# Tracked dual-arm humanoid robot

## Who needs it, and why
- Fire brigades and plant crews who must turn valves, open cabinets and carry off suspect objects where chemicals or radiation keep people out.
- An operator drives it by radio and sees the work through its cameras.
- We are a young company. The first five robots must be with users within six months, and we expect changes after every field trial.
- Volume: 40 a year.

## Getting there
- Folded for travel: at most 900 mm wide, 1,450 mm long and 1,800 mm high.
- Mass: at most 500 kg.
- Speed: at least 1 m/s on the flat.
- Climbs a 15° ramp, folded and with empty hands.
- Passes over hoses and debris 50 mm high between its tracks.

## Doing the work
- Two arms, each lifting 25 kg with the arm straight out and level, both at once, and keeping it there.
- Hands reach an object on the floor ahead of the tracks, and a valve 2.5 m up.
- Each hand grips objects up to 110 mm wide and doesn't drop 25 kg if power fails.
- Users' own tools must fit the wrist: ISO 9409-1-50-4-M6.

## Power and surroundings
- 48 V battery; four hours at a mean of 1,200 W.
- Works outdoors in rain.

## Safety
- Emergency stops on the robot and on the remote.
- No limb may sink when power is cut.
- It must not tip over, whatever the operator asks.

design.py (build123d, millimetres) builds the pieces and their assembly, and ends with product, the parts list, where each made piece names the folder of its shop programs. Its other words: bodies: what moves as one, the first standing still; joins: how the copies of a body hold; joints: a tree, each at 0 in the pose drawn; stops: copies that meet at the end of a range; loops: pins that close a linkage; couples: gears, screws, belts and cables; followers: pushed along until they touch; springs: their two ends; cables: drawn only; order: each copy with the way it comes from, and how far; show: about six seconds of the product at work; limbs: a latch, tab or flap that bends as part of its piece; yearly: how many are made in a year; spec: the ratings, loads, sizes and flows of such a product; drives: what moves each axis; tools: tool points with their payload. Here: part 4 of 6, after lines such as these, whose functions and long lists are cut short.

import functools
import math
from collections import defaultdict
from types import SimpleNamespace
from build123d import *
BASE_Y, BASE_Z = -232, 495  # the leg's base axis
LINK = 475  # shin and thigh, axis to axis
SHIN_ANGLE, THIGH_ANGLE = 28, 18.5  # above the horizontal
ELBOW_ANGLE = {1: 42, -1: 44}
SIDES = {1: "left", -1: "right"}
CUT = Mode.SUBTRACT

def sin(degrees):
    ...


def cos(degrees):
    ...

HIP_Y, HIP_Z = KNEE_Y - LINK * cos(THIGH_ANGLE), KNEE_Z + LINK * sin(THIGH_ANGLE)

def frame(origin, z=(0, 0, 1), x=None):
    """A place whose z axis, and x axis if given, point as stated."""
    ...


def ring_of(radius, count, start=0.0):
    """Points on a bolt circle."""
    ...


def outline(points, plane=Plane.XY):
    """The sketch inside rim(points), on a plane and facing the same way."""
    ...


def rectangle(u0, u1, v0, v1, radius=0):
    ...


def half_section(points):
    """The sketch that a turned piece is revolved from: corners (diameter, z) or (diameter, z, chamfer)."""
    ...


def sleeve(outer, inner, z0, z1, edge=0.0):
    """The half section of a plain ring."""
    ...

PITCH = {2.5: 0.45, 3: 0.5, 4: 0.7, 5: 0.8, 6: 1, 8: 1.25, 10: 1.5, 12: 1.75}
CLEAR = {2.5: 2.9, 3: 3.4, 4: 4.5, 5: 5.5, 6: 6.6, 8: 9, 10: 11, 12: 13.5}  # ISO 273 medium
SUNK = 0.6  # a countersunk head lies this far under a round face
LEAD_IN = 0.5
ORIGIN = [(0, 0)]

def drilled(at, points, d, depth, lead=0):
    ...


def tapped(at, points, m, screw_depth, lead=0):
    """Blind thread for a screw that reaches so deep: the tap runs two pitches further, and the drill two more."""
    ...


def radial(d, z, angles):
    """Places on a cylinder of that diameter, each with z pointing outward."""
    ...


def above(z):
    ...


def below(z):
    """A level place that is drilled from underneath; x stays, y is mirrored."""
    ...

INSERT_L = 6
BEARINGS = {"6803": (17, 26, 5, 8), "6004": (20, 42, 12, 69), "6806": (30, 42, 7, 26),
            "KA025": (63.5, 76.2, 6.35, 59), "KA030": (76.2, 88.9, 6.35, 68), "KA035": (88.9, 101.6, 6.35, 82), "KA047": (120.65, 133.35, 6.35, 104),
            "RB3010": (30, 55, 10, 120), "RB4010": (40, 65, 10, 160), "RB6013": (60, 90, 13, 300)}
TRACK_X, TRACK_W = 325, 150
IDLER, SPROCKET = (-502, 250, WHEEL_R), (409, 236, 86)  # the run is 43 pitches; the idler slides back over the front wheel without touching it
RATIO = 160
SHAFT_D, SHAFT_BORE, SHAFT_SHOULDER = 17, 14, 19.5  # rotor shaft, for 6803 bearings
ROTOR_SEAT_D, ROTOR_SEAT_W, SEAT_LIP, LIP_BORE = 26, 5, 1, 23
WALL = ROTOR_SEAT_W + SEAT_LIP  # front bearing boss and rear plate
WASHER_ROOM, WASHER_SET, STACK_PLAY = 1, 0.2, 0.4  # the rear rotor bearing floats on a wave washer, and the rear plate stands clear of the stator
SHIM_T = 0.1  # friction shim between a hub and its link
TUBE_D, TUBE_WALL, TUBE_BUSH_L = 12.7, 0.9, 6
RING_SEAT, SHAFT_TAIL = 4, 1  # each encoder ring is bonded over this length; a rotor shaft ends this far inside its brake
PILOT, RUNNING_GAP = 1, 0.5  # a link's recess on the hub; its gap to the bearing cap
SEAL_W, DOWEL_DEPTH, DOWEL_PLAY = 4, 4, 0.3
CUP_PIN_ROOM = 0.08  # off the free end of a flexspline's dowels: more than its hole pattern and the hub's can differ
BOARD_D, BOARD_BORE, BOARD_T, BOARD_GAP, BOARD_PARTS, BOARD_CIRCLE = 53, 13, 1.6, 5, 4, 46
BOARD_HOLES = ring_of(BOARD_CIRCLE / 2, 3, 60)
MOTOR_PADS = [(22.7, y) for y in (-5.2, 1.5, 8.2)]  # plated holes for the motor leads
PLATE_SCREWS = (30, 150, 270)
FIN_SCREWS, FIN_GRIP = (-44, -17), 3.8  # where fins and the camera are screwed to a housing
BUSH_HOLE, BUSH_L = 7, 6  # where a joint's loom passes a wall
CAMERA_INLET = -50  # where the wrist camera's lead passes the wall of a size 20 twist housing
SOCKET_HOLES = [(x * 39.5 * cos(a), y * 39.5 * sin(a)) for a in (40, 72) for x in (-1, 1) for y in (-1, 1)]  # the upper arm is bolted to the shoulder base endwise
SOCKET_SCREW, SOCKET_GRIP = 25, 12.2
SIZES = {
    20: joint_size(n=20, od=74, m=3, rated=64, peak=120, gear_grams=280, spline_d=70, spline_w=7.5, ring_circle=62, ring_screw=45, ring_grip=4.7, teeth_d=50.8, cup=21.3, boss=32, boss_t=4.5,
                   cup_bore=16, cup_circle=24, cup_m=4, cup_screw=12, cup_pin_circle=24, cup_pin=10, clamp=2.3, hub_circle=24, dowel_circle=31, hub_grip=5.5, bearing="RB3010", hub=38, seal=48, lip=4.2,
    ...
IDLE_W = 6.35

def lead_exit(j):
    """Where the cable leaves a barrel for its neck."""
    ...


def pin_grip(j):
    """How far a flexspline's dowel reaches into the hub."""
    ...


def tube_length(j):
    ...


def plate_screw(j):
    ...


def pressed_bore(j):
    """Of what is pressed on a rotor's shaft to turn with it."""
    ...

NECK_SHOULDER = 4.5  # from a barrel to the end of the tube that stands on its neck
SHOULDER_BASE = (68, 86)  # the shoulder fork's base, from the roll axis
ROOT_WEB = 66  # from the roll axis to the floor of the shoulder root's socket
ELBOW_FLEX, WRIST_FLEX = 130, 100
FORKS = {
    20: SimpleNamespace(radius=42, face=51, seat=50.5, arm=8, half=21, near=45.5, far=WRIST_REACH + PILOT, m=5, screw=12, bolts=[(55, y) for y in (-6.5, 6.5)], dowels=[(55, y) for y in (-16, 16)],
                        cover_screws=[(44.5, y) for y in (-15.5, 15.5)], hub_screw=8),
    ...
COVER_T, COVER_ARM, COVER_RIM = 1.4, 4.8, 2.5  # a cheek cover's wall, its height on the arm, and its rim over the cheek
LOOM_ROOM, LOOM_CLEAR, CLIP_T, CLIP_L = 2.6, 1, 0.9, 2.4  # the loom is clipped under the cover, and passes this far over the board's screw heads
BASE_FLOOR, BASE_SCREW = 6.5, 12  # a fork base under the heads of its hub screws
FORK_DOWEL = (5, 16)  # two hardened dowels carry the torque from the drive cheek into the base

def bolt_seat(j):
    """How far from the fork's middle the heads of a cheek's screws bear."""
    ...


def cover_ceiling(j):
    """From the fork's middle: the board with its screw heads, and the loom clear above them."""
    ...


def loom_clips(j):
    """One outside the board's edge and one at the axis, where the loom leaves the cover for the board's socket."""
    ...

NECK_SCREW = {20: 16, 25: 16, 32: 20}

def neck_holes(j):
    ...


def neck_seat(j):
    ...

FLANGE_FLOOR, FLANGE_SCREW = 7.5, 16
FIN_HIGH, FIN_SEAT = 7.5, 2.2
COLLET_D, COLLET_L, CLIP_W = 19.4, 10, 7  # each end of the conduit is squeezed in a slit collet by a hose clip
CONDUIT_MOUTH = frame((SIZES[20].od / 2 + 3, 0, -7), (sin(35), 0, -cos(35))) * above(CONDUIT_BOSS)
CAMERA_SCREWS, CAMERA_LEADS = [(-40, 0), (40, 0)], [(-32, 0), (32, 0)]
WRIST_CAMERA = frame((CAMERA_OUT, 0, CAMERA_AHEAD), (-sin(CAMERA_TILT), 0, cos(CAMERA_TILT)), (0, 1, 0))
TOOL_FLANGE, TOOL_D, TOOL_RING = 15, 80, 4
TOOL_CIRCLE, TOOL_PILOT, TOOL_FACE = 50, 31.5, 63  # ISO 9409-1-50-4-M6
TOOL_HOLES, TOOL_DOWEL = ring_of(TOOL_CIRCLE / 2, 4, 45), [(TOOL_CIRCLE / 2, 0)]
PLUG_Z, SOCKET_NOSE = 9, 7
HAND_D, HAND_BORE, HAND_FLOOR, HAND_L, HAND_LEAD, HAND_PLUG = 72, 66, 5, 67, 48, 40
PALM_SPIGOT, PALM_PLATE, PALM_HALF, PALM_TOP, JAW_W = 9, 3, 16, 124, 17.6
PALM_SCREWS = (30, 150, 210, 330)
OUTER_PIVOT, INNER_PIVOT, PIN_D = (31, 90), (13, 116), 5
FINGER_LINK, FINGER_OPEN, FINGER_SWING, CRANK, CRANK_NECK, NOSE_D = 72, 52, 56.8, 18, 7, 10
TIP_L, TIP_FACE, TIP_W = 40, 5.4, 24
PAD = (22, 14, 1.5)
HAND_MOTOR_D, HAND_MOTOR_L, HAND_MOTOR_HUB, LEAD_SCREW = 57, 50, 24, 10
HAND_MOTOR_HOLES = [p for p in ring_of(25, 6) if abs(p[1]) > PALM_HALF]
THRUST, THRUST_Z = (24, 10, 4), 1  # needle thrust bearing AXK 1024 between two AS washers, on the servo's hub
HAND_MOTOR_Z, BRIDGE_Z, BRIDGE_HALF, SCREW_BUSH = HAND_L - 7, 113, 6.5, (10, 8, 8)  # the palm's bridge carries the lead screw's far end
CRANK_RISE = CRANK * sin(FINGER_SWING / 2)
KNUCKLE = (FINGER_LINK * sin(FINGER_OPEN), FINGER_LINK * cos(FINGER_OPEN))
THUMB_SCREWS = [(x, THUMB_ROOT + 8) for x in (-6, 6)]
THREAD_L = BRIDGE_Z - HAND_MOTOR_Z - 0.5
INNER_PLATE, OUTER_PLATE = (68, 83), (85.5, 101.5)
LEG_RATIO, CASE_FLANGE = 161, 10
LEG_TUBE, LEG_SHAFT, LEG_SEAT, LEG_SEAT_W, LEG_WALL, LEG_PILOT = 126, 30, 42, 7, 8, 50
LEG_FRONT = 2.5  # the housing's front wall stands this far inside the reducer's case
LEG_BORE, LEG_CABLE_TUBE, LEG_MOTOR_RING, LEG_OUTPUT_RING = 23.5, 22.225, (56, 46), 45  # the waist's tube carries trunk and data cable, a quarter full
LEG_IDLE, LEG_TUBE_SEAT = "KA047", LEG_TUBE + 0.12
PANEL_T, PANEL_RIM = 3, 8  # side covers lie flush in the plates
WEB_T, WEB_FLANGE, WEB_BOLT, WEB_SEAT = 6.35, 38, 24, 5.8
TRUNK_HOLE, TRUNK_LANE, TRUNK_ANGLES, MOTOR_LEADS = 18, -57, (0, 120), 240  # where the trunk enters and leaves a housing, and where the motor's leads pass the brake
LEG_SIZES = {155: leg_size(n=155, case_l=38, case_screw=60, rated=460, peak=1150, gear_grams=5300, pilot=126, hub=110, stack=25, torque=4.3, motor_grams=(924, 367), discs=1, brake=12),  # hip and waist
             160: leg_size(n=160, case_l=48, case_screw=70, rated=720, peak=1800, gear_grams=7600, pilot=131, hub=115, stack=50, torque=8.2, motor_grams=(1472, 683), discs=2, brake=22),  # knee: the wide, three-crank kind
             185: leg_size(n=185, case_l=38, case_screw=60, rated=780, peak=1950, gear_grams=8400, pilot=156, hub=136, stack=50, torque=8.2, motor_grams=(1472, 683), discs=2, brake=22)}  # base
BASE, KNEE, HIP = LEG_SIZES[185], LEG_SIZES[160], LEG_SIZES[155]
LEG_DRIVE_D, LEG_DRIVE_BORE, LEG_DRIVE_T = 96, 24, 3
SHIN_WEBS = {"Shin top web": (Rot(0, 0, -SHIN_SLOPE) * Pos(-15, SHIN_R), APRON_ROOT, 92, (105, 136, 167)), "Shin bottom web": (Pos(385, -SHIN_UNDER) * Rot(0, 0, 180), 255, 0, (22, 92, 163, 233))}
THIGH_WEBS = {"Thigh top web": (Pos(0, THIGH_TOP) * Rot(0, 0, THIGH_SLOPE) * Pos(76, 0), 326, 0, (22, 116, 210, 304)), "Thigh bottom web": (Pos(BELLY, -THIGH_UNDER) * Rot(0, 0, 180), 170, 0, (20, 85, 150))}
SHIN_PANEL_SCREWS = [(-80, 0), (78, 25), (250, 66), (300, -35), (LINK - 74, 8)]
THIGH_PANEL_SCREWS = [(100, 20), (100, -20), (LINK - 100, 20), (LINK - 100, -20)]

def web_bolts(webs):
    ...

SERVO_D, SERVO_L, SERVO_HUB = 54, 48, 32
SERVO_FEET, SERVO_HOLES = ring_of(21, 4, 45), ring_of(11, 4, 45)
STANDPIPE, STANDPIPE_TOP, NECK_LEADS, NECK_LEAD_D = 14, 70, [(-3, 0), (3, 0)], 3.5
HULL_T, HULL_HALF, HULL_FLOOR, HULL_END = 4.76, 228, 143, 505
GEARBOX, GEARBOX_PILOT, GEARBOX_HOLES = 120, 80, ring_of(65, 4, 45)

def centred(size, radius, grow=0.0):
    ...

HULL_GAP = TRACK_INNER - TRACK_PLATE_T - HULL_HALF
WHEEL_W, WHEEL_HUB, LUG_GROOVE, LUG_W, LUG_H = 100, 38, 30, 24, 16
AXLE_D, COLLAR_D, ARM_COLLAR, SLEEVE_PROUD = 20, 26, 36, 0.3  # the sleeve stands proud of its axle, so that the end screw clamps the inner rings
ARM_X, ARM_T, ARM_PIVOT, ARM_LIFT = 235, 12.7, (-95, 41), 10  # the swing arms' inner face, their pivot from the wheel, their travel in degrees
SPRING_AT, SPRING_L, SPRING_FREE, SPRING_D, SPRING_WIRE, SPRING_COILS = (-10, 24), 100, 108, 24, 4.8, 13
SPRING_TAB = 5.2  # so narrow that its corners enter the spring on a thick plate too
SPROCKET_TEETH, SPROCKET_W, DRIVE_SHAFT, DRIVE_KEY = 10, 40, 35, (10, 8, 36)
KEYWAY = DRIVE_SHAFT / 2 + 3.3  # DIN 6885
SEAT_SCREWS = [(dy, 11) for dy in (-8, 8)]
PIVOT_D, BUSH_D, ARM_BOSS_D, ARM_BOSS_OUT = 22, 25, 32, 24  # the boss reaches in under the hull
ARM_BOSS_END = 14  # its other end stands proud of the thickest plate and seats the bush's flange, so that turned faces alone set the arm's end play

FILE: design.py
def make_swing_arm():
    """Origin on the wheel's axis; the spring stands round the tab on its back."""
    (px, py), (sx, sy), tab = ARM_PIVOT, SPRING_AT, SPRING_TAB / 2
    with BuildPart() as arm:
        extrude(outline([(21, -20, 18), (21, sy, 6), (sx + tab, sy), (sx + tab, sy + 6), (sx - tab, sy + 6), (sx - tab, sy), (sx - 22, sy, 8), (px + 10, py + 29, 22), (px - 30, py + 19, 22), (px - 21, py - 25, 22), (-12, -20, 18)]), ARM_T)
        drilled(above(ARM_T), ORIGIN, AXLE_D, ARM_T)
        drilled(above(ARM_T), [ARM_PIVOT], ARM_BOSS_D - 1.6, ARM_T)
    return arm.part


def make_arm_boss(bore=BUSH_D):
    """Welded to the swing arm's inner face, which is z = 0, and then reamed for its bush."""
    mouth = LEAD_IN + (BUSH_D - bore) / 2
    with BuildPart() as boss:
        revolve(half_section([(bore, -ARM_BOSS_OUT), (ARM_BOSS_D, -ARM_BOSS_OUT, LEAD_IN), (ARM_BOSS_D, 0), (ARM_BOSS_D - 2, 0), (ARM_BOSS_D - 2, ARM_BOSS_END, LEAD_IN), (bore, ARM_BOSS_END, mouth)]), Axis.Z)
    return boss.part


def make_pivot_bush():
    with BuildPart() as bush:
        revolve(half_section([(PIVOT_D + 0.1, -ARM_BOSS_OUT), (BUSH_D + 0.06, -ARM_BOSS_OUT, 0.3), (BUSH_D + 0.06, ARM_BOSS_END), (34, ARM_BOSS_END), (34, HULL_HALF + HULL_GAP - ARM_X - 0.1), (PIVOT_D + 0.1, HULL_HALF + HULL_GAP - ARM_X - 0.1)]), Axis.Z)
    return bush.part


def make_pivot_pin():
    head, end = -ARM_BOSS_OUT - 0.1, HULL_HALF + HULL_GAP - ARM_X
    with BuildPart() as pin:
        revolve(half_section([(12, head - 4), (ARM_BOSS_D, head - 4, LEAD_IN), (ARM_BOSS_D, head), (PIVOT_D, head), (PIVOT_D, end, LEAD_IN), (12, end)]), Axis.Z)
    return pin.part


def make_wheel_spring():
    with BuildPart() as spring:
        revolve(sleeve(SPRING_D, SPRING_D - 2 * SPRING_WIRE, 0, SPRING_L), Axis.Z)
    return spring.part


def make_spring_seat():
    """z = 0 on the spring's top end; y points to the track frame."""
    wall = HULL_HALF + HULL_GAP - ARM_X - ARM_T / 2
    with BuildPart() as seat:
        extrude(outline(rectangle(-15, 15, -wall, wall, 2)), 19)
        revolve(sleeve(SPRING_D - 2 * SPRING_WIRE - 0.5, 0, -5, 0), Axis.Z)
        tapped([frame((x, wall, z), (0, 1, 0)) for x, z in SEAT_SCREWS], ORIGIN, 6, 9.7)
    return seat.part


def make_sprocket():
    """The belt's lugs fall into the gaps between its teeth."""
    radius, half, key_w = SPROCKET[2], SPROCKET_W / 2, DRIVE_KEY[0]
    root = radius - LUG_H - 3
    with BuildPart() as drum:
        revolve(sleeve(2 * radius, DRIVE_SHAFT, -half, half, LEAD_IN), Axis.Z)
        with BuildSketch():
            with PolarLocations(0, SPROCKET_TEETH):
                add(outline([(root, -9, 6), (radius + 2, -16), (radius + 2, 16), (root, 9, 6)]))
        extrude(amount=half, both=True, mode=CUT)
        drilled(above(half), ring_of(44, 5, 36), 22, SPROCKET_W)
        extrude(outline(rectangle(0, KEYWAY, -key_w / 2, key_w / 2)), half, both=True, mode=CUT)
    return drum.part


def make_track_gearmotor():
    """Right-angle gearmotor; z = 0 on its flange, the motor points forward."""
    half = GEARBOX / 2
    with BuildPart() as unit:
        extrude(outline(centred((GEARBOX, GEARBOX), 8)), -GEARBOX)
        revolve(sleeve(GEARBOX_PILOT, 0, 0, 8, 1), Axis.Z)
        add(frame((-half, 0, -half - 5), (-1, 0, 0)) * Solid.revolve(half_section([(0, 0), (100, 0), (100, 150), (90, 150), (90, 195, 4), (0, 195)]), 360, Axis.Z))
        drilled(above(8), ORIGIN, 45.1, 48)
        drilled(above(0), GEARBOX_HOLES, 10, 20)
    return unit.part


SHAFT_END = TRACK_X + SPROCKET_W / 2 - HULL_HALF + HULL_T


def make_track_shaft():
    key_w, key_h, key_l = DRIVE_KEY
    with BuildPart() as shaft:
        revolve(half_section([(0, -39.9), (45, -39.9), (45, SHAFT_END - SPROCKET_W), (DRIVE_SHAFT - 0.02, SHAFT_END - SPROCKET_W), (DRIVE_SHAFT - 0.02, SHAFT_END - 0.5, 1), (0, SHAFT_END - 0.5)]), Axis.Z)
        with Locations((DRIVE_SHAFT / 2 + 3 - key_h / 2, 0, SHAFT_END - SPROCKET_W / 2)):
            Box(key_h, key_w - 0.02, key_l)  # its key
        drilled(above(SHAFT_END), ORIGIN, 10, 26)
    return shaft.part


def make_shaft_washer():
    with BuildPart() as washer:
        revolve(sleeve(45, CLEAR[10], 0, 4), Axis.Z)
    return washer.part


# ---------------------------------------------------------------- where each copy stands, what it moves with, and when it goes in
PIECES, PLACES, BODIES = {}, defaultdict(list), defaultdict(list, frame=[])
JOINS, JOINTS, COUPLES, LOOPS, DRIVES, STOPS, SPRINGS, TOOLS, CABLES = ([] for _ in range(9))
BLACK, WHITE, BRIGHT, STEEL = "#17181a paint", "#f0f0ec paint", "aluminium", "bright steel"
ANODISED, ARM_GREY = "#1e1f22 anodised", "#26272b paint"
AL, AL_HARD, AL_SHEET = "aluminium 6061-T6", "aluminium 7075-T6", "aluminium 5052-H32"
MILD, STRUCTURAL, ALLOY = "mild steel S235", "structural steel S355", "alloy steel 42CrMo4"


def made(name, material, finish, **more):
    PIECES[name] = {"folder": name.lower().replace(" ", "_"), "material": material, "finish": finish, **more}


def bought(name, sold_as, material, finish, grams, **more):
    PIECES[name] = {"bought": sold_as, "material": material, "finish": finish, "grams": round(grams, 1), **more}


def threads(m, points, start, end, male=False):
    """Tapped holes along z in a bought piece."""
    return [{"male": male, "d": m, "pitch": PITCH[m], "from": [x, y, start], "to": [x, y, end]} for x, y in points]


def xyz(place, x=0, y=0, z=0):
    return [round(v, 3) for v in (place * Pos(x, y, z)).position]


def way(place, x=0, y=0, z=1):
    return [round(v, 5) for v in (place * Pos(x, y, z)).position - place.position]


def copy_of(piece, place, body):
    PLACES[piece].append(place)
    BODIES[body].append(name := f"{piece}-{len(PLACES[piece])}")
    return name


def join(a, b, kind):
    JOINS.append([a, b, kind])


def hinge(name, on, moves, place, span=None, axis=(0, 0, 1), **more):
    JOINTS.append({"name": name, "type": "hinge", "on": on, "moves": moves, "at": xyz(place), "axis": way(place, *axis), **({"range": span} if span else {}), **more})


class Bench:
    """The steps that build the robot, or one group of it."""

    def __init__(self, name=None):
        self.name, self.steps = name, []

    def step(self, names, come=None, travel=60, **more):
        self.steps.append({"put": names, **({"from": come, "travel": travel} if come and self.steps else {}), **more})

    def put(self, piece, place, body, come=None, travel=60, **more):
        self.step([name := copy_of(piece, place, body)], come, travel, **more)
        return name

    def several(self, piece, at, points, body, travel=30, sign=1, path=None):
        self.step(names := [copy_of(piece, at * Pos(*p), body) for p in points], not path and way(at, z=sign), travel, **({"path": path} if path else {}))
        return names

    def screws(self, kind, m, length, at, points, body, path=None):
        piece = f"{kind} screw M{m}x{length}"
        PIECES[piece] = {"bought": f"{dict(Cap='ISO4762', Button='ISO7380', Sunk='ISO10642', Set='ISO4026')[kind]} M{m}x{length}", "finish": "stainless steel" if kind == "Button" else "blackened steel"}
        return [name for place in (at if isinstance(at, list) else [at]) for name in self.several(piece, place, points, body, length + 3, path=path)]

    def dowel(self, d, length, place, body, into=None, hardened=False):
        """into: the piece whose press fit holds it, unless it is shut in at both ends."""
        PIECES[piece := f"Dowel {d}x{length}"] = {"bought": f"ISO2338 {d}x{length}", "finish": STEEL}
        if hardened:
            bought(piece, f"hardened dowel pin {d} m6 x {length}, steel, ISO 8734", "steel", "ground steel", d * d * length / 162)
        name = self.put(piece, place, body, way(place), length + 3)
        if into:
            join(name, into, "press")

    def bush(self, place, body, into, come):
        join(self.put("Cable bush", place, body, come, 20), into, "press")

    def inserts(self, m, at, points, body, into):
        PIECES[piece := f"Insert M{m}"] = {"bought": f"INSERT M{m}x{INSERT_L}", "finish": "brass"}
        for place in (at if isinstance(at, list) else [at]):
            for name in self.several(piece, place, points, body, INSERT_L + 3):
                join(name, into, "press")

    def fitting(self, piece, at, wall, body="frame"):
        self.put(piece, at, body, way(at), 50)
        self.put("Panel nut", at * below(-wall), body, way(at, z=-1), 45)

    def bearing(self, kind, place, inner_body, outer_body, come, travel=80):
        bore, outside, width, grams = BEARINGS[kind]
        sort, seals = "crossed roller" if kind.startswith("RB") else "thin section ball" if kind.startswith("KA") else "deep groove ball", "-2RS, sealed" * kind.startswith("6")
        sold = f"JA{kind[2:]}, sealed on both sides" if kind.startswith("KA") else kind + seals  # JA is the sealed form of the KA sizes
        for ring, share in (("Inner", 0.4), ("Outer", 0.6)):
            bought(f"{ring} ring {kind}", f"{sort} bearing {sold}, {bore} x {outside} x {width}", "bearing steel", STEEL, grams * share)
        self.step(rings := [copy_of(f"Inner ring {kind}", place, inner_body), copy_of(f"Outer ring {kind}", place, outer_body)], come, travel)
        return rings

    def mount(self, group, come=None, travel=100, **more):
        first = not self.steps
        self.steps += [{"group": group.name, "steps": group.steps}, {"put": [f"@{group.name}"], **({"from": come, "travel": travel} if come and not first else {}), **more}]


def cable(d, *through, finish="black rubber"):
    CABLES.append({"d": d, "finish": finish, "through": [point for part in through for point in part]})


def along(body, place, *points):
    """Points of a cable's way, given in a place's coordinates."""
    return [[body, xyz(place, *p[:3]), *([way(place, *p[3])] if len(p) > 3 else [])] for p in points]


for j in SIZES.values():
    gear = f"strain wave reducer, size {j.n} high-torque cup set with a solid wave generator bored {pressed_bore(j)}, ratio {RATIO}, {j.peak} N m peak"
    motor = f"frameless torque motor {j.motor} x {j.stack} with winding thermistor, bore {j.drum}, 48 V, {j.torque} N m"
    brake = f"spring-applied hollow brake {j.brake} N m, 24 V, {j.brake_d} x {j.brake_w}"
    bought(f"Circular spline {j.n}", gear, "cast iron", "grey steel", 0.5 * j.gear_grams)
    bought(f"Flexspline {j.n}", gear, "alloy steel", STEEL, 0.2 * j.gear_grams)
    bought(f"Stepped dowel {j.m}x{j.cup_pin}", f"hardened stepped dowel pin, shank {j.m} m6, end {j.m - CUP_PIN_ROOM:g} h6, {j.cup_pin} long, steel", "steel", "ground steel", j.m ** 2 * j.cup_pin / 162)
    bought(f"Wave generator {j.n}", gear, "bearing steel", STEEL, 0.3 * j.gear_grams)
    bought(f"Friction shim {j.n}", f"diamond-coated steel friction shim {j.hub - 1} x {SHAFT_BORE} x {SHIM_T}, friction 0.5", "steel", "nickel", j.hub ** 2 / 2200)
    bought(f"Stator {j.n}", motor, "copper", "copper", j.motor_grams[0])
    bought(f"Rotor {j.n}", motor, "steel", "nickel", j.motor_grams[1])
    bought(f"Brake body {j.n}", brake, "steel", "zinc steel", j.brake_d ** 2 * j.brake_w / 230)
    bought(f"Brake disc {j.n}", brake, "steel", "blackened steel", 16)
    bought(f"Seal {j.n}", f"rotary shaft seal {j.hub} x {j.seal} x {SEAL_W}", "rubber NBR", "black rubber", j.hub / 9)
    for part in ("Twist housing", "Barrel housing", "Gear spacer", "Barrel spacer", "Bearing cap", "Rear plate", "Drive cheek", "Idle cheek"):
        made(f"{part} {j.n}", AL_HARD, ANODISED)
    made(f"Hub {j.n}", ALLOY, "blackened steel")
    made(f"Rotor shaft {j.n}", AL_HARD, BRIGHT)
    made(f"Race clamp {j.n}", ALLOY, "blackened steel")
    made(f"Cable tube {j.n}", AL, BRIGHT)
    made(f"Cheek cover {j.n}", "PA12", ARM_GREY)
bought("Motor encoder ring", "magnet ring 40 on a hub, bore 17, 28 pole pairs", "steel", "black plastic", 19)
bought("Output encoder ring", "nonius magnet ring 30 on a hub, bore 12.6, 32 and 31 pole pairs", "steel", "black plastic", 6)
bought("Tube bush", f"PTFE plain bearing sleeve {TUBE_D} x {SHAFT_BORE} x {TUBE_BUSH_L}", "PA6", "white plastic", 0.2)
for kind in ("6803", "6806"):
    bought(f"Wave washer {kind}", f"wave spring washer for a {kind} bearing", "spring steel", STEEL, BEARINGS[kind][1] / 50, flexible=True)
bought("Board spacer", f"spacer sleeve 5 x 3.2 x {BOARD_GAP}", "aluminium", BRIGHT, 0.2)
bought("Cable bush", f"nylon cable bush {BUSH_HOLE} x {BUSH_HOLE - 1} x {BUSH_L}", "PA6", "black plastic", 0.1)
made("Joint board", "FR4", "green plastic")


def rotor_bearings(bench, spindle, kind, at, front, rear, case, rotor, travel):
    """The front bearing locates the shaft; the rear one slides in its seat, and a wave washer preloads both. Gives the front one's outer ring."""
    _, locating = spindle.bearing(kind, at * above(front), rotor, case, way(at), 50)
    spindle.bearing(kind, at * above(rear + WASHER_ROOM), rotor, case, way(at, z=-1), 50)  # the gear's input and the brake's hub hold them on the shaft's shoulders
    bench.mount(spindle, way(at, z=-1), travel)
    bench.put(f"Wave washer {kind}", at * above(rear), case, way(at, z=-1), 90)
    return locating


def encoder_rings(bench, j, at, rotor, output, shaft, tube, pieces=("Tube bush", "Motor encoder ring", "Output encoder ring")):
    for piece, z, body, seat in zip(pieces, (SHAFT_TAIL, -0.5, -2.3), (rotor, rotor, output), (shaft, shaft, tube)):
        join(bench.put(piece, at * above(j.brake_end + z), body, way(at, z=-1), 60), seat, "glue")


def build_joint(name, j, at, case, output, span, speed, axis, moves, barrel=False, turn=0):
    """One arm joint on its bench. at: the joint's place; axis: +1 or -1, the sense of its z in which the moving link's angle counts."""
    n, rotor, out, front, back = j.n, f"{name} rotor", at * Rot(0, 0, turn), way(at), way(at, z=-1)
    bench, spindle, gear = Bench(f"{name} joint"), Bench(f"{name} spindle"), Bench(f"{name} gear")
    housing = bench.put(f"{'Barrel' if barrel else 'Twist'} housing {n}", at, case)
    join(stator := bench.put(f"Stator {n}", at * above(j.stack_top), case, back, 90), housing, "glue")
    shaft = spindle.put(f"Rotor shaft {n}", at, rotor)
    join(magnets := spindle.put(f"Rotor {n}", at * above(j.stack_top), rotor, back, 60), shaft, "glue")
    join(rotor_bearings(bench, spindle, "6803", at, -WALL, j.plate - ROTOR_SEAT_W, case, rotor, 110), housing, "glue")  # the wave washer holds it on its lip while it cures
    bench.put(f"Rear plate {n}", at, case, back, 80)
    bench.screws("Sunk", 3, plate_screw(j), [at * p for p in radial(j.od - 2 * SUNK, j.plate - WALL / 2, PLATE_SCREWS)], ORIGIN, case)
    bench.step(brake := [copy_of(f"Brake body {n}", at * above(j.brake_top), case), copy_of(f"Brake disc {n}", at * above(j.brake_top), rotor)], back, 60)
    join(brake[1], shaft, "press")
    join(plug := bench.put(f"Wave generator {n}", at, rotor, front, 30), shaft, "press")
    bench.put(f"Circular spline {n}", at, case, front, 30)
    hub = gear.put(f"Hub {n}", out, output)
    for x, y in j.cup_pins:
        join(gear.put(f"Stepped dowel {j.m}x{j.cup_pin}", out * Pos(x, y) * below(j.race + pin_grip(j)), output, back, j.cup_pin + 3), hub, "press")
    gear.bearing(j.bearing, at * above(j.race), output, case, back, 30)
    gear.put(f"{'Barrel' if barrel else 'Gear'} spacer {n}", at, case, back, 30)
    gear.put(f"Race clamp {n}", out * above(j.cup_end), output, back, 40)
    cup = gear.put(f"Flexspline {n}", out, output, back, 45)
    gear.screws("Cap", j.cup_m, j.cup_screw, out * below(j.cup_end - j.boss_t), j.cup_holes, output)
    join(tube := gear.put(f"Cable tube {n}", out * above(j.face - tube_length(j)), output, back, 70), hub, "glue")
    for p in j.dowel:
        gear.dowel(j.m, 2 * DOWEL_DEPTH, out * Pos(*p, j.face - DOWEL_DEPTH), output, hub if barrel else None, hardened=True)
    bench.mount(gear, front, 90)
    cap = bench.put(f"Bearing cap {n}", at, case, front, 30)
    bench.screws("Cap", j.m, j.ring_screw, at * above(j.ring_screw - j.ring_grip), j.ring_holes, case)
    join(bench.put(f"Seal {n}", at * above(j.front), case, front, 20), cap, "press")
    encoder_rings(bench, j, at, rotor, output, shaft, tube)
    bench.several("Board spacer", at * above(j.board), BOARD_HOLES, case, 40, -1)
    bench.put("Joint board", at * below(j.board), case, back, 40)
    bench.screws("Cap", 3, j.board_screw, at * below(j.board - BOARD_T), BOARD_HOLES, case)
    lane = j.motor / 2 - 2.2
    # the three motor leads and the thermistor's two lie side by side, 2.4 thick
    cable(2.4, along(case, at, (lane - 0.5, 2.6, j.stack_end - j.coil), (lane, 2.6, j.brake_top), (lane, 2.6, j.brake_end + 1), (lane - 1.5, 2.4, j.board + 2.6), (24, 0, j.board + 2.2), (MOTOR_PADS[1][0], -MOTOR_PADS[1][1], j.board)))
    cable(1.4, along(case, at, (5, 24.5, j.brake_end), (3.5, 26.5, j.board + 3), (0, 27.2, j.board + 1.4), (-2, 25.3, j.board + 1)))
    drive(name, at * above(j.middle if barrel else j.face), case, output, moves, span, axis, RATIO, [plug, cup], [stator, magnets], j.rated, j.peak, speed)
    return bench, housing


def drive(name, at, case, output, moves, span, axis, ratio, gearing, motor, rated, peak, speed):
    hinge(name, case if moves == output else output, moves, at, span, (0, 0, axis))
    hinge(f"{name} rotor", case, f"{name} rotor", at)
    COUPLES.append({"follows": f"{name} rotor", "drive": name, "ratio": ratio * axis * (-1 if moves == output else 1), "between": gearing, "unit": True})
    # Each spring-applied brake, through its gearing, holds its joint's worst load by itself.
    DRIVES.append({"joint": name, "by": motor, "rated": rated, "peak": peak, "speed": speed, "brake": True})


def hub_shim(bench, j, face, body):
    bench.put(f"Friction shim {j.n}", face, body, way(face), 10)


def socket_screws(bench, j, at, z, body, spigot):
    d, length = j.pin
    bought(piece := f"Dowel {d}x{length}", f"hardened pull dowel {d} m6 x {length} with M{d - 2} inside thread and vent flat, steel, ISO 8735", "steel", "ground steel", d * d * length / 185)
    bench.screws("Sunk", j.spigot_m, j.spigot_screw, [at * p for p in radial(j.od - 2 * SUNK, z, j.spigot_angles)], ORIGIN, body)
    for place in radial(j.od - 2 * (SUNK + length), z, j.pin_angles):
        join(bench.put(piece, at * place, body, way(at * place), length + 3), spigot, "press")


def twist_joint(bench, name, j, shoulder, case, output, span, speed, neck):
    """Pushes a twist joint on the neck whose shoulder is given; gives the joint's place."""
    at = shoulder * above(-j.rear)
    joint, housing = build_joint(name, j, at, case, output, span, speed, 1, output)
    joint.bush(inlet := at * radial(j.od - 0.8, CAMERA_INLET, [90])[0] * above(-BUSH_L), case, housing, way(inlet))
    bench.mount(joint, way(at), 30)
    socket_screws(bench, j, at, j.rear + j.spigot / 2, case, neck)
    return at


def barrel_joint(name, j, middle, case, output, span, speed, axis, moves, turn, neck):
    """A bending joint with its neck, idle bearing and drive cheek. middle: z to the drive side, x to the neck."""
    at, fork, f = middle * above(-j.middle), middle * Rot(0, 0, turn), FORKS[j.n]
    bench, housing = build_joint(name, j, at, case, output, span, speed, axis, moves, True, turn)
    on_neck = middle * frame((0, 0, 0), (1, 0, 0), (0, 0, 1))
    bench.bush(at * radial(j.od - 0.4, lead_exit(j), [0])[0] * above(-BUSH_L), case, housing, way(on_neck))
    neck = bench.put(neck, on_neck, case, way(on_neck), 50)
    bench.screws("Cap", j.neck_m, NECK_SCREW[j.n], on_neck * above(neck_seat(j)), neck_holes(j), case)
    join(bench.bearing(j.idle, fork * above(-j.gap - IDLE_W), case, output, way(at, z=-1), 30)[0], housing, "press")
    hub_shim(bench, j, fork * above(j.face - j.middle), output)
    bench.put(f"Drive cheek {j.n}", fork, output, way(at), 30)
    bench.screws("Cap", j.hub_m, f.hub_screw, fork * above(f.seat), j.hub_holes, output)
    return bench, fork, on_neck, neck


def close_fork(bench, j, fork, body):
    f, idle = FORKS[j.n], fork * below(0)
    for p in f.dowels:
        bench.dowel(*FORK_DOWEL, fork * Pos(*p, j.gap + f.arm - FORK_DOWEL[1]), body, hardened=True)
    bench.screws("Cap", f.m, f.screw, fork * above(bolt_seat(j)), f.bolts, body)
    cheek = bench.put(f"Idle cheek {j.n}", idle, body, way(idle), 25)
    bench.bush(idle * Pos(f.near + 2, 0, j.gap), body, cheek, way(idle))
    bench.screws("Cap", f.m, f.screw, idle * above(bolt_seat(j)), f.bolts, body)
    for side in (fork, idle):
        bench.put(f"Cheek cover {j.n}", side, body, way(side), 15)
        bench.screws("Sunk", 3, 10, side * above(j.gap + f.arm + COVER_ARM - 0.2), f.cover_screws, body)


def trim_screws(bench, j, at, body):
    bench.screws("Cap", 3, 6, [at * p for z in FIN_SCREWS for p in radial(j.od + 2 * FIN_SEAT, z, [0])], ORIGIN, body)


def trim(bench, piece, j, at, body):
    name = bench.put(piece, at, body, way(at, 1, 0, 0), 25)
    trim_screws(bench, j, at, body)
    return name


def conduit_clip(bench, mouth, body, collet, onward=None):
    route = {"path": [way(mouth, z=COLLET_L), onward]} if onward else {"come": way(mouth), "travel": COLLET_L}
    join(bench.put("Conduit clip", mouth, body, **route), collet, "clamp")


for name in ("Shoulder flange", "Shoulder root", "Shoulder base", "Elbow base", "Wrist base", "Neck 25", "Neck 20", "Tool flange", "Hand body", "Palm", "Crank link", "Guide link", "Thumb"):
    made(name, AL_HARD, ANODISED)
for name in ("Fin 25", "Fin 20", "Conduit socket", "Camera case"):
    made(name, "PA12", ARM_GREY)
made("Coupling ring", AL_HARD, BRIGHT)
made("Fingertip", AL_HARD, BRIGHT)
made("Finger pad", "rubber NBR", "black rubber")
made("Crosshead", "phosphor bronze", "bronze")
bought("Conduit clip", f"worm-drive hose clip 16 to 22, band {CLIP_W} wide, stainless, black", "stainless steel 304", "blackened steel", 7)
bought("Depth camera", "stereo depth camera 90 x 25 x 22, USB, 5 V 2 W", "aluminium", "#8a8d90 paint", 72, threads=threads(3, CAMERA_SCREWS, 0, 7))
PLUG_THREAD = {"d": 8, "pitch": 1, "from": [0, 0, 2.5], "to": [0, 0, SOCKET_NOSE]}
bought("Tool socket", "M8 panel socket, 4 pins, 60 V 4 A", "brass", "nickel", 6, threads=[*threads(8, ORIGIN, 0, -7, True), {"male": True, **PLUG_THREAD}])
bought("Tool plug", "angled M8 plug, 4 pins, 60 V 4 A", "PA6", "black plastic", 12, threads=[{"male": False, **PLUG_THREAD}])
HAND_MOTOR = "planetary servo actuator 57 x 50, 10 to 1, 48 V 100 W, 5 N m, with CAN drive and an M10 lead screw on its output"
bought("Hand motor", HAND_MOTOR, "aluminium", "#33363a paint", 280, threads=threads(3, HAND_MOTOR_HOLES, 0, -7))
bought("Hand screw", HAND_MOTOR, "steel", STEEL, 62, threads=threads(LEAD_SCREW, ORIGIN, THREAD_L, 8, True))
for name, grams in (("Thrust race", 6), ("Thrust washer", 3)):
    bought(name, "needle thrust bearing AXK 1024 with two washers AS 1024, 10 x 24 x 4", "bearing steel", STEEL, grams)
bought("Screw bush", "sintered bronze bush 8 x 10 x 8", "phosphor bronze", "bronze", 1.6)


def build_gripper(side, tool, hand):
    """The palm with its motor and both fingers. The crosshead's stroke swings each crank link; a guide link keeps the tip parallel."""
    bench, spin, nut = Bench(f"{side} palm"), f"{side} hand screw", f"{side} crosshead"
    face = tool * above(HAND_MOTOR_Z)
    palm = bench.put("Palm", tool, hand)
    join(bench.put("Screw bush", tool * above(BRIDGE_Z + 0.5), hand, way(tool), 20), palm, "press")
    crosshead = bench.put("Crosshead", tool * above(OUTER_PIVOT[1] + CRANK_RISE), nut, way(tool, 1, 0, 0), 60)
    bench.step([copy_of("Thrust washer", face * above(THRUST_Z), hand), copy_of("Thrust race", face * above(THRUST_Z), spin)], way(tool, z=-1), 15)
    bench.step(motor := [copy_of("Hand motor", face, hand), copy_of("Hand screw", face, spin)], way(tool, z=-1), 70)
    bench.screws("Cap", 3, 12, tool * above(HAND_L + PALM_PLATE - 3.2), HAND_MOTOR_HOLES, hand)
    stroke = round(2 * CRANK_RISE, 2)
    JOINTS.append({"name": f"{side} grip", "type": "slide", "on": hand, "moves": nut, "at": xyz(tool, z=OUTER_PIVOT[1]), "axis": way(tool, z=-1), "range": [0, stroke]})
    hinge(spin, hand, spin, face)
    COUPLES.append({"follows": spin, "drive": f"{side} grip", "ratio": 360 / PITCH[LEAD_SCREW], "between": [motor[1], crosshead]})
    # At a friction of 0.15 the servo's 5 N m pull 4700 N; its drive limits the peak. The screw's lead angle of 3 degrees locks itself, so the grip holds without power.
    DRIVES.append({"joint": f"{side} grip", "by": motor, "rated": 4700, "peak": 6000, "speed": 5})
    for k, turn in enumerate((0, 180), 1):
        flat = tool * Rot(0, 0, turn) * Rot(90, 0, 0)  # x outward, y along the hand
        crank, guide, tip = (f"{side} {part} {k}" for part in ("crank link", "guide link", "fingertip"))
        outer, inner = flat * Pos(*OUTER_PIVOT), flat * Pos(*INNER_PIVOT)
        for piece, pivot, body in (("Crank link", outer, crank), ("Guide link", inner, guide)):
            bench.put(piece, pivot * Rot(0, 0, 90 - FINGER_OPEN), body, way(flat, 1, 0, 0) if body == crank else way(flat, 0, 1, 0), 40)
            bench.dowel(PIN_D, 2 * PALM_HALF, pivot * above(-PALM_HALF), hand, palm)
            hinge(body, hand, body, pivot, [0, FINGER_SWING])
        blade = bench.put("Fingertip", inner * Pos(*KNUCKLE), tip, way(flat, *KNUCKLE, 0), 0.5 * FINGER_LINK)
        pad = inner * Pos(*KNUCKLE) * frame((-TIP_FACE, TIP_L - 1 - PAD[1] / 2, 0), (-1, 0, 0), (0, 0, 1))
        join(bench.put("Finger pad", pad, tip, way(pad), 10), blade, "glue")
        for pivot in (outer, inner):
            bench.dowel(PIN_D, 24, pivot * Pos(*KNUCKLE, -12), tip, blade)
        hinge(tip, crank, tip, outer * Pos(*KNUCKLE), [-FINGER_SWING, 0])
        LOOPS.append({"between": [tip, guide], "at": xyz(inner, *KNUCKLE), "axis": way(flat)})
        LOOPS.append({"between": [nut, crank], "type": "slot", "at": xyz(outer, -CRANK * cos(FINGER_SWING / 2), CRANK_RISE), "axis": way(flat), "along": way(flat, 1, 0, 0)})
    if side == "left":
        back = tool * frame((0, -PALM_HALF, 0), (1, 0, 0), (0, -1, 0)) * below(0)
        bench.put("Thumb", back, hand, way(back, 1, 0, 0), 20)
        bench.screws("Cap", 4, 12, tool * frame((0, -PALM_HALF - 7, 0), (0, -1, 0)), THUMB_SCREWS, hand)
    return bench


# A joint's loom is loose wires: three of 0.5 mm2 for 48 V, three for its return, and the bus pair. They bunch to 4.4 in a bush or tube, and lie in two layers in a groove.
# Their crimped contacts are threaded one by one and then latched in the plug. Through forearm and wrist the camera's thin lead lies with them.
FLAT = 2.4


def board_socket(body, j, at, side):
    """From one of a drive board's two sockets toward the board's middle."""
    z = j.board - BOARD_T - 1.6
    return along(body, at, (0, side * 13, z, (0, -side, 0)))


def through_tube(body, output, j, at, side=-1):
    """From a board, through the joint's tube, to its hub."""
    return board_socket(body, j, at, side) + along(body, at, (0, side * 8, j.board - BOARD_T - 1.8), (0, side * 2.5, j.board + 3), (0, 0, j.board + 20)) + along(output, at, (0, 0, j.face - 10), (0, 0, j.face + 4))


def into_twist(body, j, at):
    return along(body, at, (0, 0, j.rear - 4), (0, 2.5, j.rear + 8)) + along(body, at, (0, 13, j.board - BOARD_T - 1.6))


def fork_way(j, middle, fork, case, link):
    """From the middle of a fork's base, over the idle cheek and through its cover's two clips to the axis. There a loose half turn to the board's socket takes up the joint's travel."""
    f, out = FORKS[j.n], -(j.gap + FORKS[j.n].arm + 1.6)
    board, clipped, (inner, outer) = j.board - BOARD_T - 1.6 - j.middle, LOOM_ROOM / 2 - cover_ceiling(j), loom_clips(j)
    turn = (middle.inverse() * fork * Pos(1, 0)).position
    hand, far = (1 if turn.X < 0 else -1), (1 if turn.Y < 0 else -1)
    return (along(link, fork, (f.near + 2.4, 0, -12), (f.near + 2.2, 0, 8 - j.gap), (f.near + 2.2, 0, out + 4), (f.near + 0.6, 0, out + 0.6), (f.near - 2.5, 0, out), (f.radius - 5.5, 0, out - 0.8),
                  (outer + 4, 0, clipped + 0.9), (outer, 0, clipped), (outer - 4, 0, clipped), (inner, 0, clipped), (-3, 0, clipped + 0.3)) + along(case, middle, (hand * 6.5, far * 3.5, board - 1), (hand * 3, far * 8.5, board), (0, far * 13, board)))

def neck_way(j, middle, case):
    """From a barrel's board, past the brake and through the wall, into its neck."""
    at, r = middle * above(-j.middle), j.motor / 2
    lane = (j.brake_d / 2 + r) / 2
    return along(case, at, (lane - 9, 0, j.board - BOARD_T - 1.6), (lane + 0.3, 0, j.board + 1), (lane + 0.3, 0, lead_exit(j) - 4), (r + 3, 0, lead_exit(j)), (j.od / 2 - 2, 0, lead_exit(j)),
                 (j.od / 2 + 1.7, 0, lead_exit(j) + 5), (j.od / 2 + 1.8, 0, j.middle - 12), (j.od / 2 + 8, 0, j.middle - 4))


def arm_cables(side, pitch, ways, tool):
    (roll, fork, big, shoulder, upper), twist = ways[:2]
    cable(FLAT, through_tube("torso", shoulder, big, pitch), neck_way(big, roll, shoulder)[::-1])
    cable(FLAT, fork_way(big, roll, fork, shoulder, upper)[::-1], into_twist(upper, SIZES[25], twist))
    case = upper
    for (middle, fork, j, barrel, link), following in (ways[2:4], ways[4:6]):
        cable(FLAT, through_tube(case, link, j, twist), fork_way(j, middle, fork, barrel, link))
        cable(FLAT, neck_way(j, middle, barrel), into_twist(barrel, SIZES[20], following))
        case, twist = barrel, following
    hand = f"{side} hand"
    cable(1.8, through_tube(case, hand, SIZES[20], twist), along(hand, twist * above(SIZES[20].face), (0, 2, PLUG_Z - 1), (0, 8, PLUG_Z), (0, 17, PLUG_Z), (0, TOOL_FACE / 2 - 7, PLUG_Z)))
    cable(3.5, along(hand, tool, (-TOOL_FACE / 2 - 16, 0, PLUG_Z - TOOL_FLANGE + 12, (0, 0, 1)), (-HAND_D / 2 - 16, 0, HAND_LEAD - 16), (-HAND_D / 2 - 2, 0, HAND_LEAD), (-HAND_MOTOR_D / 2, 0, HAND_LEAD, (1, 0, 0))))


def build_arm(torso, s, centre, pitch):
    """One arm is built on its own bench and pushed on the pitch joint's flange. centre: the shoulder's middle."""
    side, big, mid, small = SIDES[s], SIZES[32], SIZES[25], SIZES[20]
    shoulder, upper, elbow, forearm, wrist, neck, hand = (f"{side} {link}" for link in ("shoulder", "upper arm", "elbow fork", "forearm", "wrist fork", "wrist barrel", "hand"))
    bench, hub = Bench(f"{side} arm"), pitch * above(big.face)
    hub_shim(torso, big, hub, shoulder)
    spigot = torso.put("Shoulder flange", hub, shoulder, way(hub), 20)
    torso.screws("Cap", big.hub_m, FLANGE_SCREW, hub * above(FLANGE_FLOOR), big.hub_holes, shoulder)
    roll = centre * frame((0, 0, 0), (0, -1, 0), (-s, 0, 0))
    group, fork, root, _ = barrel_joint(f"{side} shoulder roll", big, roll, shoulder, upper, [-10, 120], 60, s, upper, 90 * s, "Shoulder root")
    down = centre * frame((0, 0, 0), (0, 0, -1), (0, -1, 0))
    twist, top = centre * frame((0, 0, mid.rear - SHOULDER_BASE[1]), (0, 0, -1), (1, 0, 0)), Bench(upper)
    top.mount(build_joint(f"{side} arm twist", mid, twist, upper, elbow, [-170, 170], 90, 1, elbow)[0])
    top.put("Shoulder base", down, upper, way(down, z=-1), 30)
    top.screws("Cap", mid.spigot_m, SOCKET_SCREW, down * below(SHOULDER_BASE[1] - SOCKET_SCREW + SOCKET_GRIP), SOCKET_HOLES, upper)
    group.mount(top, way(fork, z=-1), 130)
    close_fork(group, big, fork, upper)
    bench.mount(group)
    for turn in (0, 180):
        trim(bench, "Fin 25", mid, twist * Rot(0, 0, turn), upper)
    ways = [(roll, fork, big, shoulder, upper), twist]
    for j, base, link, name, barrel, angle, span, speed in ((mid, "Elbow base", elbow, "elbow", forearm, ELBOW_ANGLE[s], [-ELBOW_ANGLE[s], ELBOW_FLEX - ELBOW_ANGLE[s]], 90), (small, "Wrist base", wrist, "wrist", neck, 0, [-WRIST_FLEX, WRIST_FLEX], 120)):
        hub = twist * above(j.face)
        hub_shim(bench, j, hub, link)
        bench.put(base, hub, link, way(hub), 20)
        bench.screws("Cap", j.hub_m, BASE_SCREW, hub * above(BASE_FLOOR), j.hub_holes, link)
        middle = hub * frame((0, 0, FORKS[j.n].far - PILOT), (1, 0, 0), (0, sin(angle), cos(angle)))
        group, fork, on_neck, stub = barrel_joint(f"{side} {name}", j, middle, barrel, link, span, speed, -1, barrel, 180 + angle, f"Neck {j.n}")
        bench.mount(group, way(hub), 70)
        close_fork(bench, j, fork, link)
        seat = on_neck * above(j.od / 2 + NECK_SHOULDER)
        if name == "elbow":
            twist = twist_joint(bench, f"{side} forearm twist", small, seat, forearm, wrist, [-170, 170], 120, stub)
            trim(bench, "Fin 20", small, twist * Rot(0, 0, 90 - 90 * s), forearm)
            socket = trim(bench, "Conduit socket", small, inside := twist * Rot(0, 0, 90 + 90 * s), forearm)
            conduit_clip(bench, inside * CONDUIT_MOUTH * Rot(0, 0, 90 * s), forearm, socket)
        else:
            twist = twist_joint(bench, f"{side} tool roll", small, seat * Rot(0, 0, 90), neck, hand, [-170, 170], 120, stub)
        ways += [(middle, fork, j, barrel, link), twist]
    eye, lens = Bench(f"{side} wrist camera"), twist * WRIST_CAMERA
    eye.put("Camera case", twist, neck)
    eye.put("Depth camera", lens, neck, way(lens), 30)
    eye.screws("Cap", 3, 8, lens * below(-4), CAMERA_SCREWS, neck)
    bench.mount(eye, way(twist, 1, 0, 0), 25)
    trim_screws(bench, small, twist, neck)
    hub = twist * above(small.face)
    hub_shim(bench, small, hub, hand)
    flange = bench.put("Tool flange", hub, hand, way(hub), 20)
    bench.screws("Cap", small.hub_m, BASE_SCREW, hub * above(BASE_FLOOR), small.hub_holes, hand)
    tool = hub * above(TOOL_FLANGE) * Rot(0, 0, -90)
    bench.put("Tool socket", plug := hub * radial(TOOL_FACE, PLUG_Z, [90])[0], hand, way(plug), 12)
    bench.put("Tool plug", plug, hand, way(plug), 12)
    bench.put("Coupling ring", tool, hand, way(tool), 20)
    shell, inlet = Bench(f"{side} hand body"), tool * radial(HAND_D, HAND_LEAD, [180])[0]
    body = shell.put("Hand body", tool, hand)
    shell.dowel(6, 14, tool * Pos(*TOOL_DOWEL[0], -5), hand, body)  # it leaves the flange with the hand
    bought("Dowel 6x14", "hardened dowel pin 6 h6 x 14, steel", "steel", "ground steel", 3.1)
    bench.mount(shell, way(tool), 20)
    bench.bush(inlet * above(1 - BUSH_L), hand, body, way(inlet))
    bench.screws("Sunk", 6, 16, tool * above(TOOL_RING + HAND_FLOOR), TOOL_HOLES, hand)
    bench.screws("Button", 5, 6, tool * radial(HAND_D, HAND_PLUG, [90])[0], ORIGIN, hand)
    bench.mount(build_gripper(side, tool, hand), way(tool), 70)
    bench.screws("Sunk", 3, 8, [tool * p for p in radial(HAND_D - 2 * SUNK, HAND_L - PALM_SPIGOT / 2, PALM_SCREWS)], ORIGIN, hand)
    torso.mount(bench, way(pitch), 30)
    socket_screws(torso, big, root, ROOT_WEB + big.spigot / 2, shoulder, spigot)
    # Nearly shut, where it is weakest, each finger presses with 520 N, or 425 N after the friction of nose and pins: at a friction of 0.6 the pads hold twice the weight of 25 kg.
    # A handle with 25 kg on it, lying in the blades' seats, spreads them with 115 N.
    TOOLS.append({"on": flange, "at": xyz(tool, z=INNER_PIVOT[1] + KNUCKLE[1] + TIP_L / 2), "payload_kg": 25})
    arm_cables(side, pitch, ways, tool)
    return ways[3], twist


# ---------------------------------------------------------------- leg
for j in LEG_SIZES.values():
    gear = f"cycloidal reducer {j.n} with main bearing and hollow input, ratio {LEG_RATIO}, {j.rated} N m rated"
    motor = f"frameless torque motor {j.motor} x {j.stack} with winding thermistor, bore {j.drum}, 48 V, {j.torque} N m"
    bought(f"Reducer case {j.n}", gear, "steel", "grey steel", 0.44 * j.gear_grams - 170, threads=threads(6, j.own_holes, 0, 14))
    bought(f"Reducer output {j.n}", gear, "steel", STEEL, 0.56 * j.gear_grams, threads=threads(8, j.hub_holes, j.face, j.face - 16))
    bought(f"Reducer input {j.n}", gear, "steel", STEEL, 170)
    bought(f"Stator {j.n}", motor, "copper", "copper", j.motor_grams[0])
    bought(f"Rotor {j.n}", motor, "steel", "nickel", j.motor_grams[1])
    made(f"Motor housing {j.n}", AL, ANODISED)
    made(f"Motor shaft {j.n}", AL_HARD, BRIGHT)
    made(f"Cable tube {j.n}", AL, BRIGHT)
for j, kind in ((HIP, "single-disc"), (BASE, "twin-disc")):  # the knee has the base's brake
    brake = f"spring-applied hollow {kind} brake {j.brake} N m, 24 V, {j.brake_d} x {j.brake_w}"
    bought(f"Brake body {j.n}", brake, "steel", "zinc steel", 800 + 100 * j.discs)
    bought(f"Brake disc {j.n}", brake, "steel", "blackened steel", 40 + 50 * j.discs)
LEG_RINGS = ("Leg tube bush", "Leg motor ring", "Leg output ring")
bought("Leg tube bush", f"PTFE plain bearing sleeve {LEG_CABLE_TUBE} x {LEG_BORE} x {TUBE_BUSH_L}", "PA6", "white plastic", 0.5)
bought("Leg motor ring", f"magnet ring 56 on a hub, bore {LEG_SHAFT}, 40 pole pairs", "steel", "black plastic", 36)
bought("Leg output ring", "nonius magnet ring 45 on a hub, bore 22.1, 32 and 31 pole pairs", "steel", "black plastic", 14)
bought("Trunk grommet", f"three-hole sealing grommet {TRUNK_HOLE}", "rubber EPDM", "black rubber", 2)
bought("Leg drive", "round servo drive 48 V, 25 A, 60 A peak, CAN FD, with two encoder read heads and a brake output", "aluminium", "#b02a20 paint", 120)
made("Brake plate 155", AL, BRIGHT)
made("Waist housing", AL_HARD, ANODISED)
for side, material in (("drive", AL_HARD), ("idle", AL)):
    for name, finish in ((f"Base {side} cheek", BRIGHT), (f"Pelvis {side} cheek", BRIGHT), (f"Shin {side} plate", BLACK), (f"Thigh {side} plate", WHITE)):
        made(name, material, finish)
made("Pelvis plate", AL_HARD, BRIGHT)
made("Shin apron", "rubber NBR", "#17181a rubber")
for link, finish in (("shin", BLACK), ("thigh", WHITE)):
    for side in SIDES.values():
        made(f"{side.title()} {link} panel", "ABS", finish)
    for web in ("top", "bottom"):
        made(f"{link.title()} {web} web", AL_SHEET, finish)
made("Pelvis cover", "PA12", BLACK)


def build_leg_joint(name, j, middle, case, output, span, speed, axis, moves, turn):
    """middle: on the axis in the robot's middle plane, z to the left, x as the inner link lies; turn: the outer link's angle to it."""
    n, rotor, at, waist = j.n, f"{name} rotor", middle * above(j.zero), name == "waist"
    front, back = way(at), way(at, z=-1)
    rear = at * above(j.plate - HIP.plate)  # the rear parts are the same in all sizes
    bench, spindle = Bench(f"{name} joint"), Bench(f"{name} spindle")
    housing = bench.put("Waist housing" if waist else f"Motor housing {n}", at, case)
    join(stator := bench.put(f"Stator {n}", at * above(j.stack_top), case, back, 130), housing, "glue")
    shaft = spindle.put(f"Motor shaft {n}", at, rotor)
    join(magnets := spindle.put(f"Rotor {n}", at * above(j.stack_top), rotor, back, 100), shaft, "glue")
    rotor_bearings(bench, spindle, "6806", at, LEG_FRONT - LEG_WALL, j.plate - LEG_SEAT_W, case, rotor, 170)
    bench.put("Brake plate 155", rear, case, back, 100)
    bench.screws("Sunk", 4, 25 if waist else 12, [at * p for p in radial((n if waist else LEG_TUBE) - 2 * SUNK, j.plate - LEG_WALL / 2, PLATE_SCREWS)], ORIGIN, case)
    kind = (BASE if j.discs > 1 else HIP).n
    bench.step(brake := [copy_of(f"Brake body {kind}", at * above(j.brake_top), case), copy_of(f"Brake disc {kind}", at * above(j.brake_top), rotor)], back, 90)
    join(brake[1], shaft, "press")
    out = at * Rot(0, 0, turn)
    bench.step(gear := [copy_of(f"Reducer case {n}", at, case), copy_of(f"Reducer output {n}", out, output), copy_of(f"Reducer input {n}", at, rotor)], front, 50)
    join(gear[2], shaft, "press")
    if waist:
        bench.screws("Cap", 8, 50, at * above(j.case_l), j.case_holes, case)
    else:
        bench.screws("Cap", 6, 20, at * below(-CASE_FLANGE), [(x, -y) for x, y in j.own_holes], case)
    join(tube := bench.put(f"Cable tube {n}", out * above(j.face - tube_length(j)), output, front, 180), gear[1], "glue")
    encoder_rings(bench, j, at, rotor, output, shaft, tube, LEG_RINGS)
    bench.several("Board spacer", at * above(j.board), j.board_holes, case, 60, -1)
    bench.put("Leg drive", at * below(j.board), case, back, 60)
    bench.screws("Cap", 3, 30 + 5 * j.discs, at * below(j.board - LEG_DRIVE_T), j.board_holes, case)
    for hole in () if waist else (middle * Rot(0, 0, a) * above(TRUNK_LANE) for a in TRUNK_ANGLES):
        join(bench.put("Trunk grommet", hole, case, way(hole, 1, 0, 0), 12), housing, "press")
    lane = j.motor / 2 - 6
    cable(4.5, along(case, at * Rot(0, 0, MOTOR_LEADS), (lane - 1, 0, j.stack_end - j.coil), (lane - 0.5, 0, j.brake_top - 1), (lane - 0.6, -9, j.brake_top - 10), (lane - 2, -15, j.board + 3), (LEG_DRIVE_D / 2 - 2, -14, j.board - 1)))
    cable(2, along(case, at, (0, 40, j.brake_end), (3, 41, j.board + 2.5), (6, 40, j.board)))
    drive(name, middle, case, output, moves, span, axis, LEG_RATIO, [gear[2], gear[1]], [stator, magnets], j.rated, j.peak, speed)
    return bench, housing


def hang(bench, joint, j, middle, case):
    """Bolts a leg joint to the inner link's drive plate."""
    bench.mount(joint, way(middle, z=-1), 40)
    bench.screws("Cap", 8, j.case_screw, middle * below(j.zero - CASE_FLANGE), [(x, -y) for x, y in j.case_holes], case)


def link_webs(bench, webs, link, body, side, inner):
    face = inner + WEB_SEAT
    bench.screws("Cap", 6, 12, link * (above(face) if side > 0 else below(-face)), [(x, side * y) for x, y in web_bolts(webs)], body)


def link_panels(bench, name, link, body, outer, screws):
    for s, side in SIDES.items():
        bench.put(f"{side.title()} {name} panel", link * above(outer - PANEL_T if s > 0 else -outer), body, way(link, z=s), 20)
        bench.screws("Sunk", 4, 12, link * (above(outer) if s > 0 else below(-outer)), [(x, s * y) for x, y in screws], body)


def build_leg():
    level = lambda y, z: frame((0, y, z), (1, 0, 0), (0, 1, 0))
    base, hip = level(BASE_Y, BASE_Z), level(HIP_Y, HIP_Z)
    shin, thigh = base * Rot(0, 0, SHIN_ANGLE), hip * Rot(0, 0, -THIGH_ANGLE)
    knee, left, right = thigh * Pos(LINK, 0) * Rot(0, 0, 180), way(base), way(base, z=-1)
    leg, bracket, upper = Bench("leg"), Bench("base bracket"), Bench("thigh")
    folded_by = 180 - SHIN_ANGLE - THIGH_ANGLE
    bracket.put("Base drive cheek", base * above(INNER_PLATE[0]), "frame")
    joint, base_housing = build_leg_joint("leg base", BASE, base * Rot(0, 0, -90), "frame", "shin", [15 - SHIN_ANGLE, 90 - SHIN_ANGLE], 20, 1, "shin", SHIN_ANGLE + 90)
    hang(bracket, joint, BASE, base, "frame")
    bracket.put("Base idle cheek", base * above(-INNER_PLATE[1]), "frame", right, 40)
    join(bracket.bearing(LEG_IDLE, base * above(-OUTER_PLATE[0] - IDLE_W), "frame", "shin", right, 20)[0], base_housing, "press")
    upper.put("Thigh drive plate", thigh, "thigh")
    housings = []
    for name, j, at, output, span, moves, turn in (("knee", KNEE, knee, "shin", [-folded_by, 150 - folded_by], "thigh", SHIN_ANGLE + THIGH_ANGLE), ("hip", HIP, thigh, "pelvis", [-30, 90], "pelvis", THIGH_ANGLE)):
        joint, housing = build_leg_joint(name, j, at, "thigh", output, span, 30, 1, moves, turn)
        hang(upper, joint, j, at, "thigh")
        housings.append((housing, at, output))
    for web, (at, *_) in THIGH_WEBS.items():
        upper.put(web, thigh * at, "thigh", way(thigh * at, 0, 1, 0), 50)
    link_webs(upper, THIGH_WEBS, thigh, "thigh", 1, INNER_PLATE[0])
    upper.put("Thigh idle plate", thigh, "thigh", right, 40)
    link_webs(upper, THIGH_WEBS, thigh, "thigh", -1, INNER_PLATE[0])
    link_panels(upper, "thigh", thigh, "thigh", INNER_PLATE[1], THIGH_PANEL_SCREWS)
    for housing, at, output in housings:
        join(upper.bearing(LEG_IDLE, at * above(-OUTER_PLATE[0] - IDLE_W), "thigh", output, right, 20)[0], housing, "press")
    leg.put("Shin drive plate", shin, "shin")
    for group, j, x in ((bracket, BASE, 0), (upper, KNEE, LINK)):
        leg.mount(group, right, 30)
        leg.screws("Cap", 8, 16, shin * Pos(x, 0, OUTER_PLATE[0] + 4.8), j.hub_holes, "shin")
    top_web, _ = (leg.put(web, shin * at, "shin", right, 190) for web, (at, *_) in SHIN_WEBS.items())
    apron = shin * SHIN_WEBS["Shin top web"][0] * frame((0, 0, 0), (0, 1, 0))
    join(leg.put("Shin apron", apron, "shin", way(apron), 10), top_web, "glue")
    link_webs(leg, SHIN_WEBS, shin, "shin", 1, OUTER_PLATE[0])
    leg.put("Shin idle plate", shin, "shin", right, 30)  # its two bearings centre it, in the play of the webs' screws
    link_webs(leg, SHIN_WEBS, shin, "shin", -1, OUTER_PLATE[0])
    link_panels(leg, "shin", shin, "shin", OUTER_PLATE[1], SHIN_PANEL_SCREWS)
    leg.put("Pelvis drive cheek", hip * above(OUTER_PLATE[0]), "pelvis", left, 30)
    leg.screws("Cap", 8, 16, hip * above(OUTER_PLATE[0] + 4.8), HIP.hub_holes, "pelvis")
    leg.put("Pelvis idle cheek", hip * Rot(0, 180, 0) * above(OUTER_PLATE[0]), "pelvis", right, 30)
    return leg, base * Rot(0, 0, -90), shin, knee, thigh


# ---------------------------------------------------------------- torso and head
for name in ("Spine", "Shoulder block"):
    made(name, AL_HARD, BRIGHT)
made("Neck yoke", AL, "#55585c anodised")
for name, finish in (("Chest frame", BRIGHT), ("Neck plate", "#55585c paint"), ("Head bracket", "#55585c paint")):
    made(name, AL_SHEET, finish)
for name, finish in (("Chest front", WHITE), ("Chest back", WHITE), ("Abdomen front", BLACK), ("Abdomen back", BLACK), ("Head shell", WHITE), ("Ear cap", WHITE), ("Head cap", "#3a3c42 paint"),
                     ("Neck liner", "#55585c paint"), ("Camera holder", BLACK)):
    made(name, "PA12", finish)
for name, finish in (("Chest window", "#0c0e0d plastic"), ("Visor", "#2a302e plastic"), ("Chest trim", "#0d7a3c plastic")):
    made(name, "acrylic", finish)
made("Distribution board", "FR4", "green plastic")
bought("Neck seal", "self-adhesive closed-cell foam strip 6 x 3.5, cut to length", "foam", "black rubber", 3)
bought("Neck grommet", f"two-hole sealing grommet {STANDPIPE}", "rubber EPDM", "black rubber", 1.5)
SERVO = "servo actuator with size 11 strain wave gear, 100 to 1, 48 V 30 W, 5 N m, and spring-applied brake 0.05 N m"
bought("Servo case", SERVO, "aluminium", "#55585c paint", 270, threads=threads(4, SERVO_FEET, 0, 8))
bought("Servo output", SERVO, "steel", STEEL, 60, threads=threads(3, SERVO_HOLES, SERVO_L, SERVO_L - 7))
bought("Head camera", "camera module with lens, USB, 5 V 1 W", "ABS", "black plastic", 18)
bought("Chest light", "LED light bar 92 x 11, green, 48 V 1 W", "PC", "#35f08a plastic", 9)
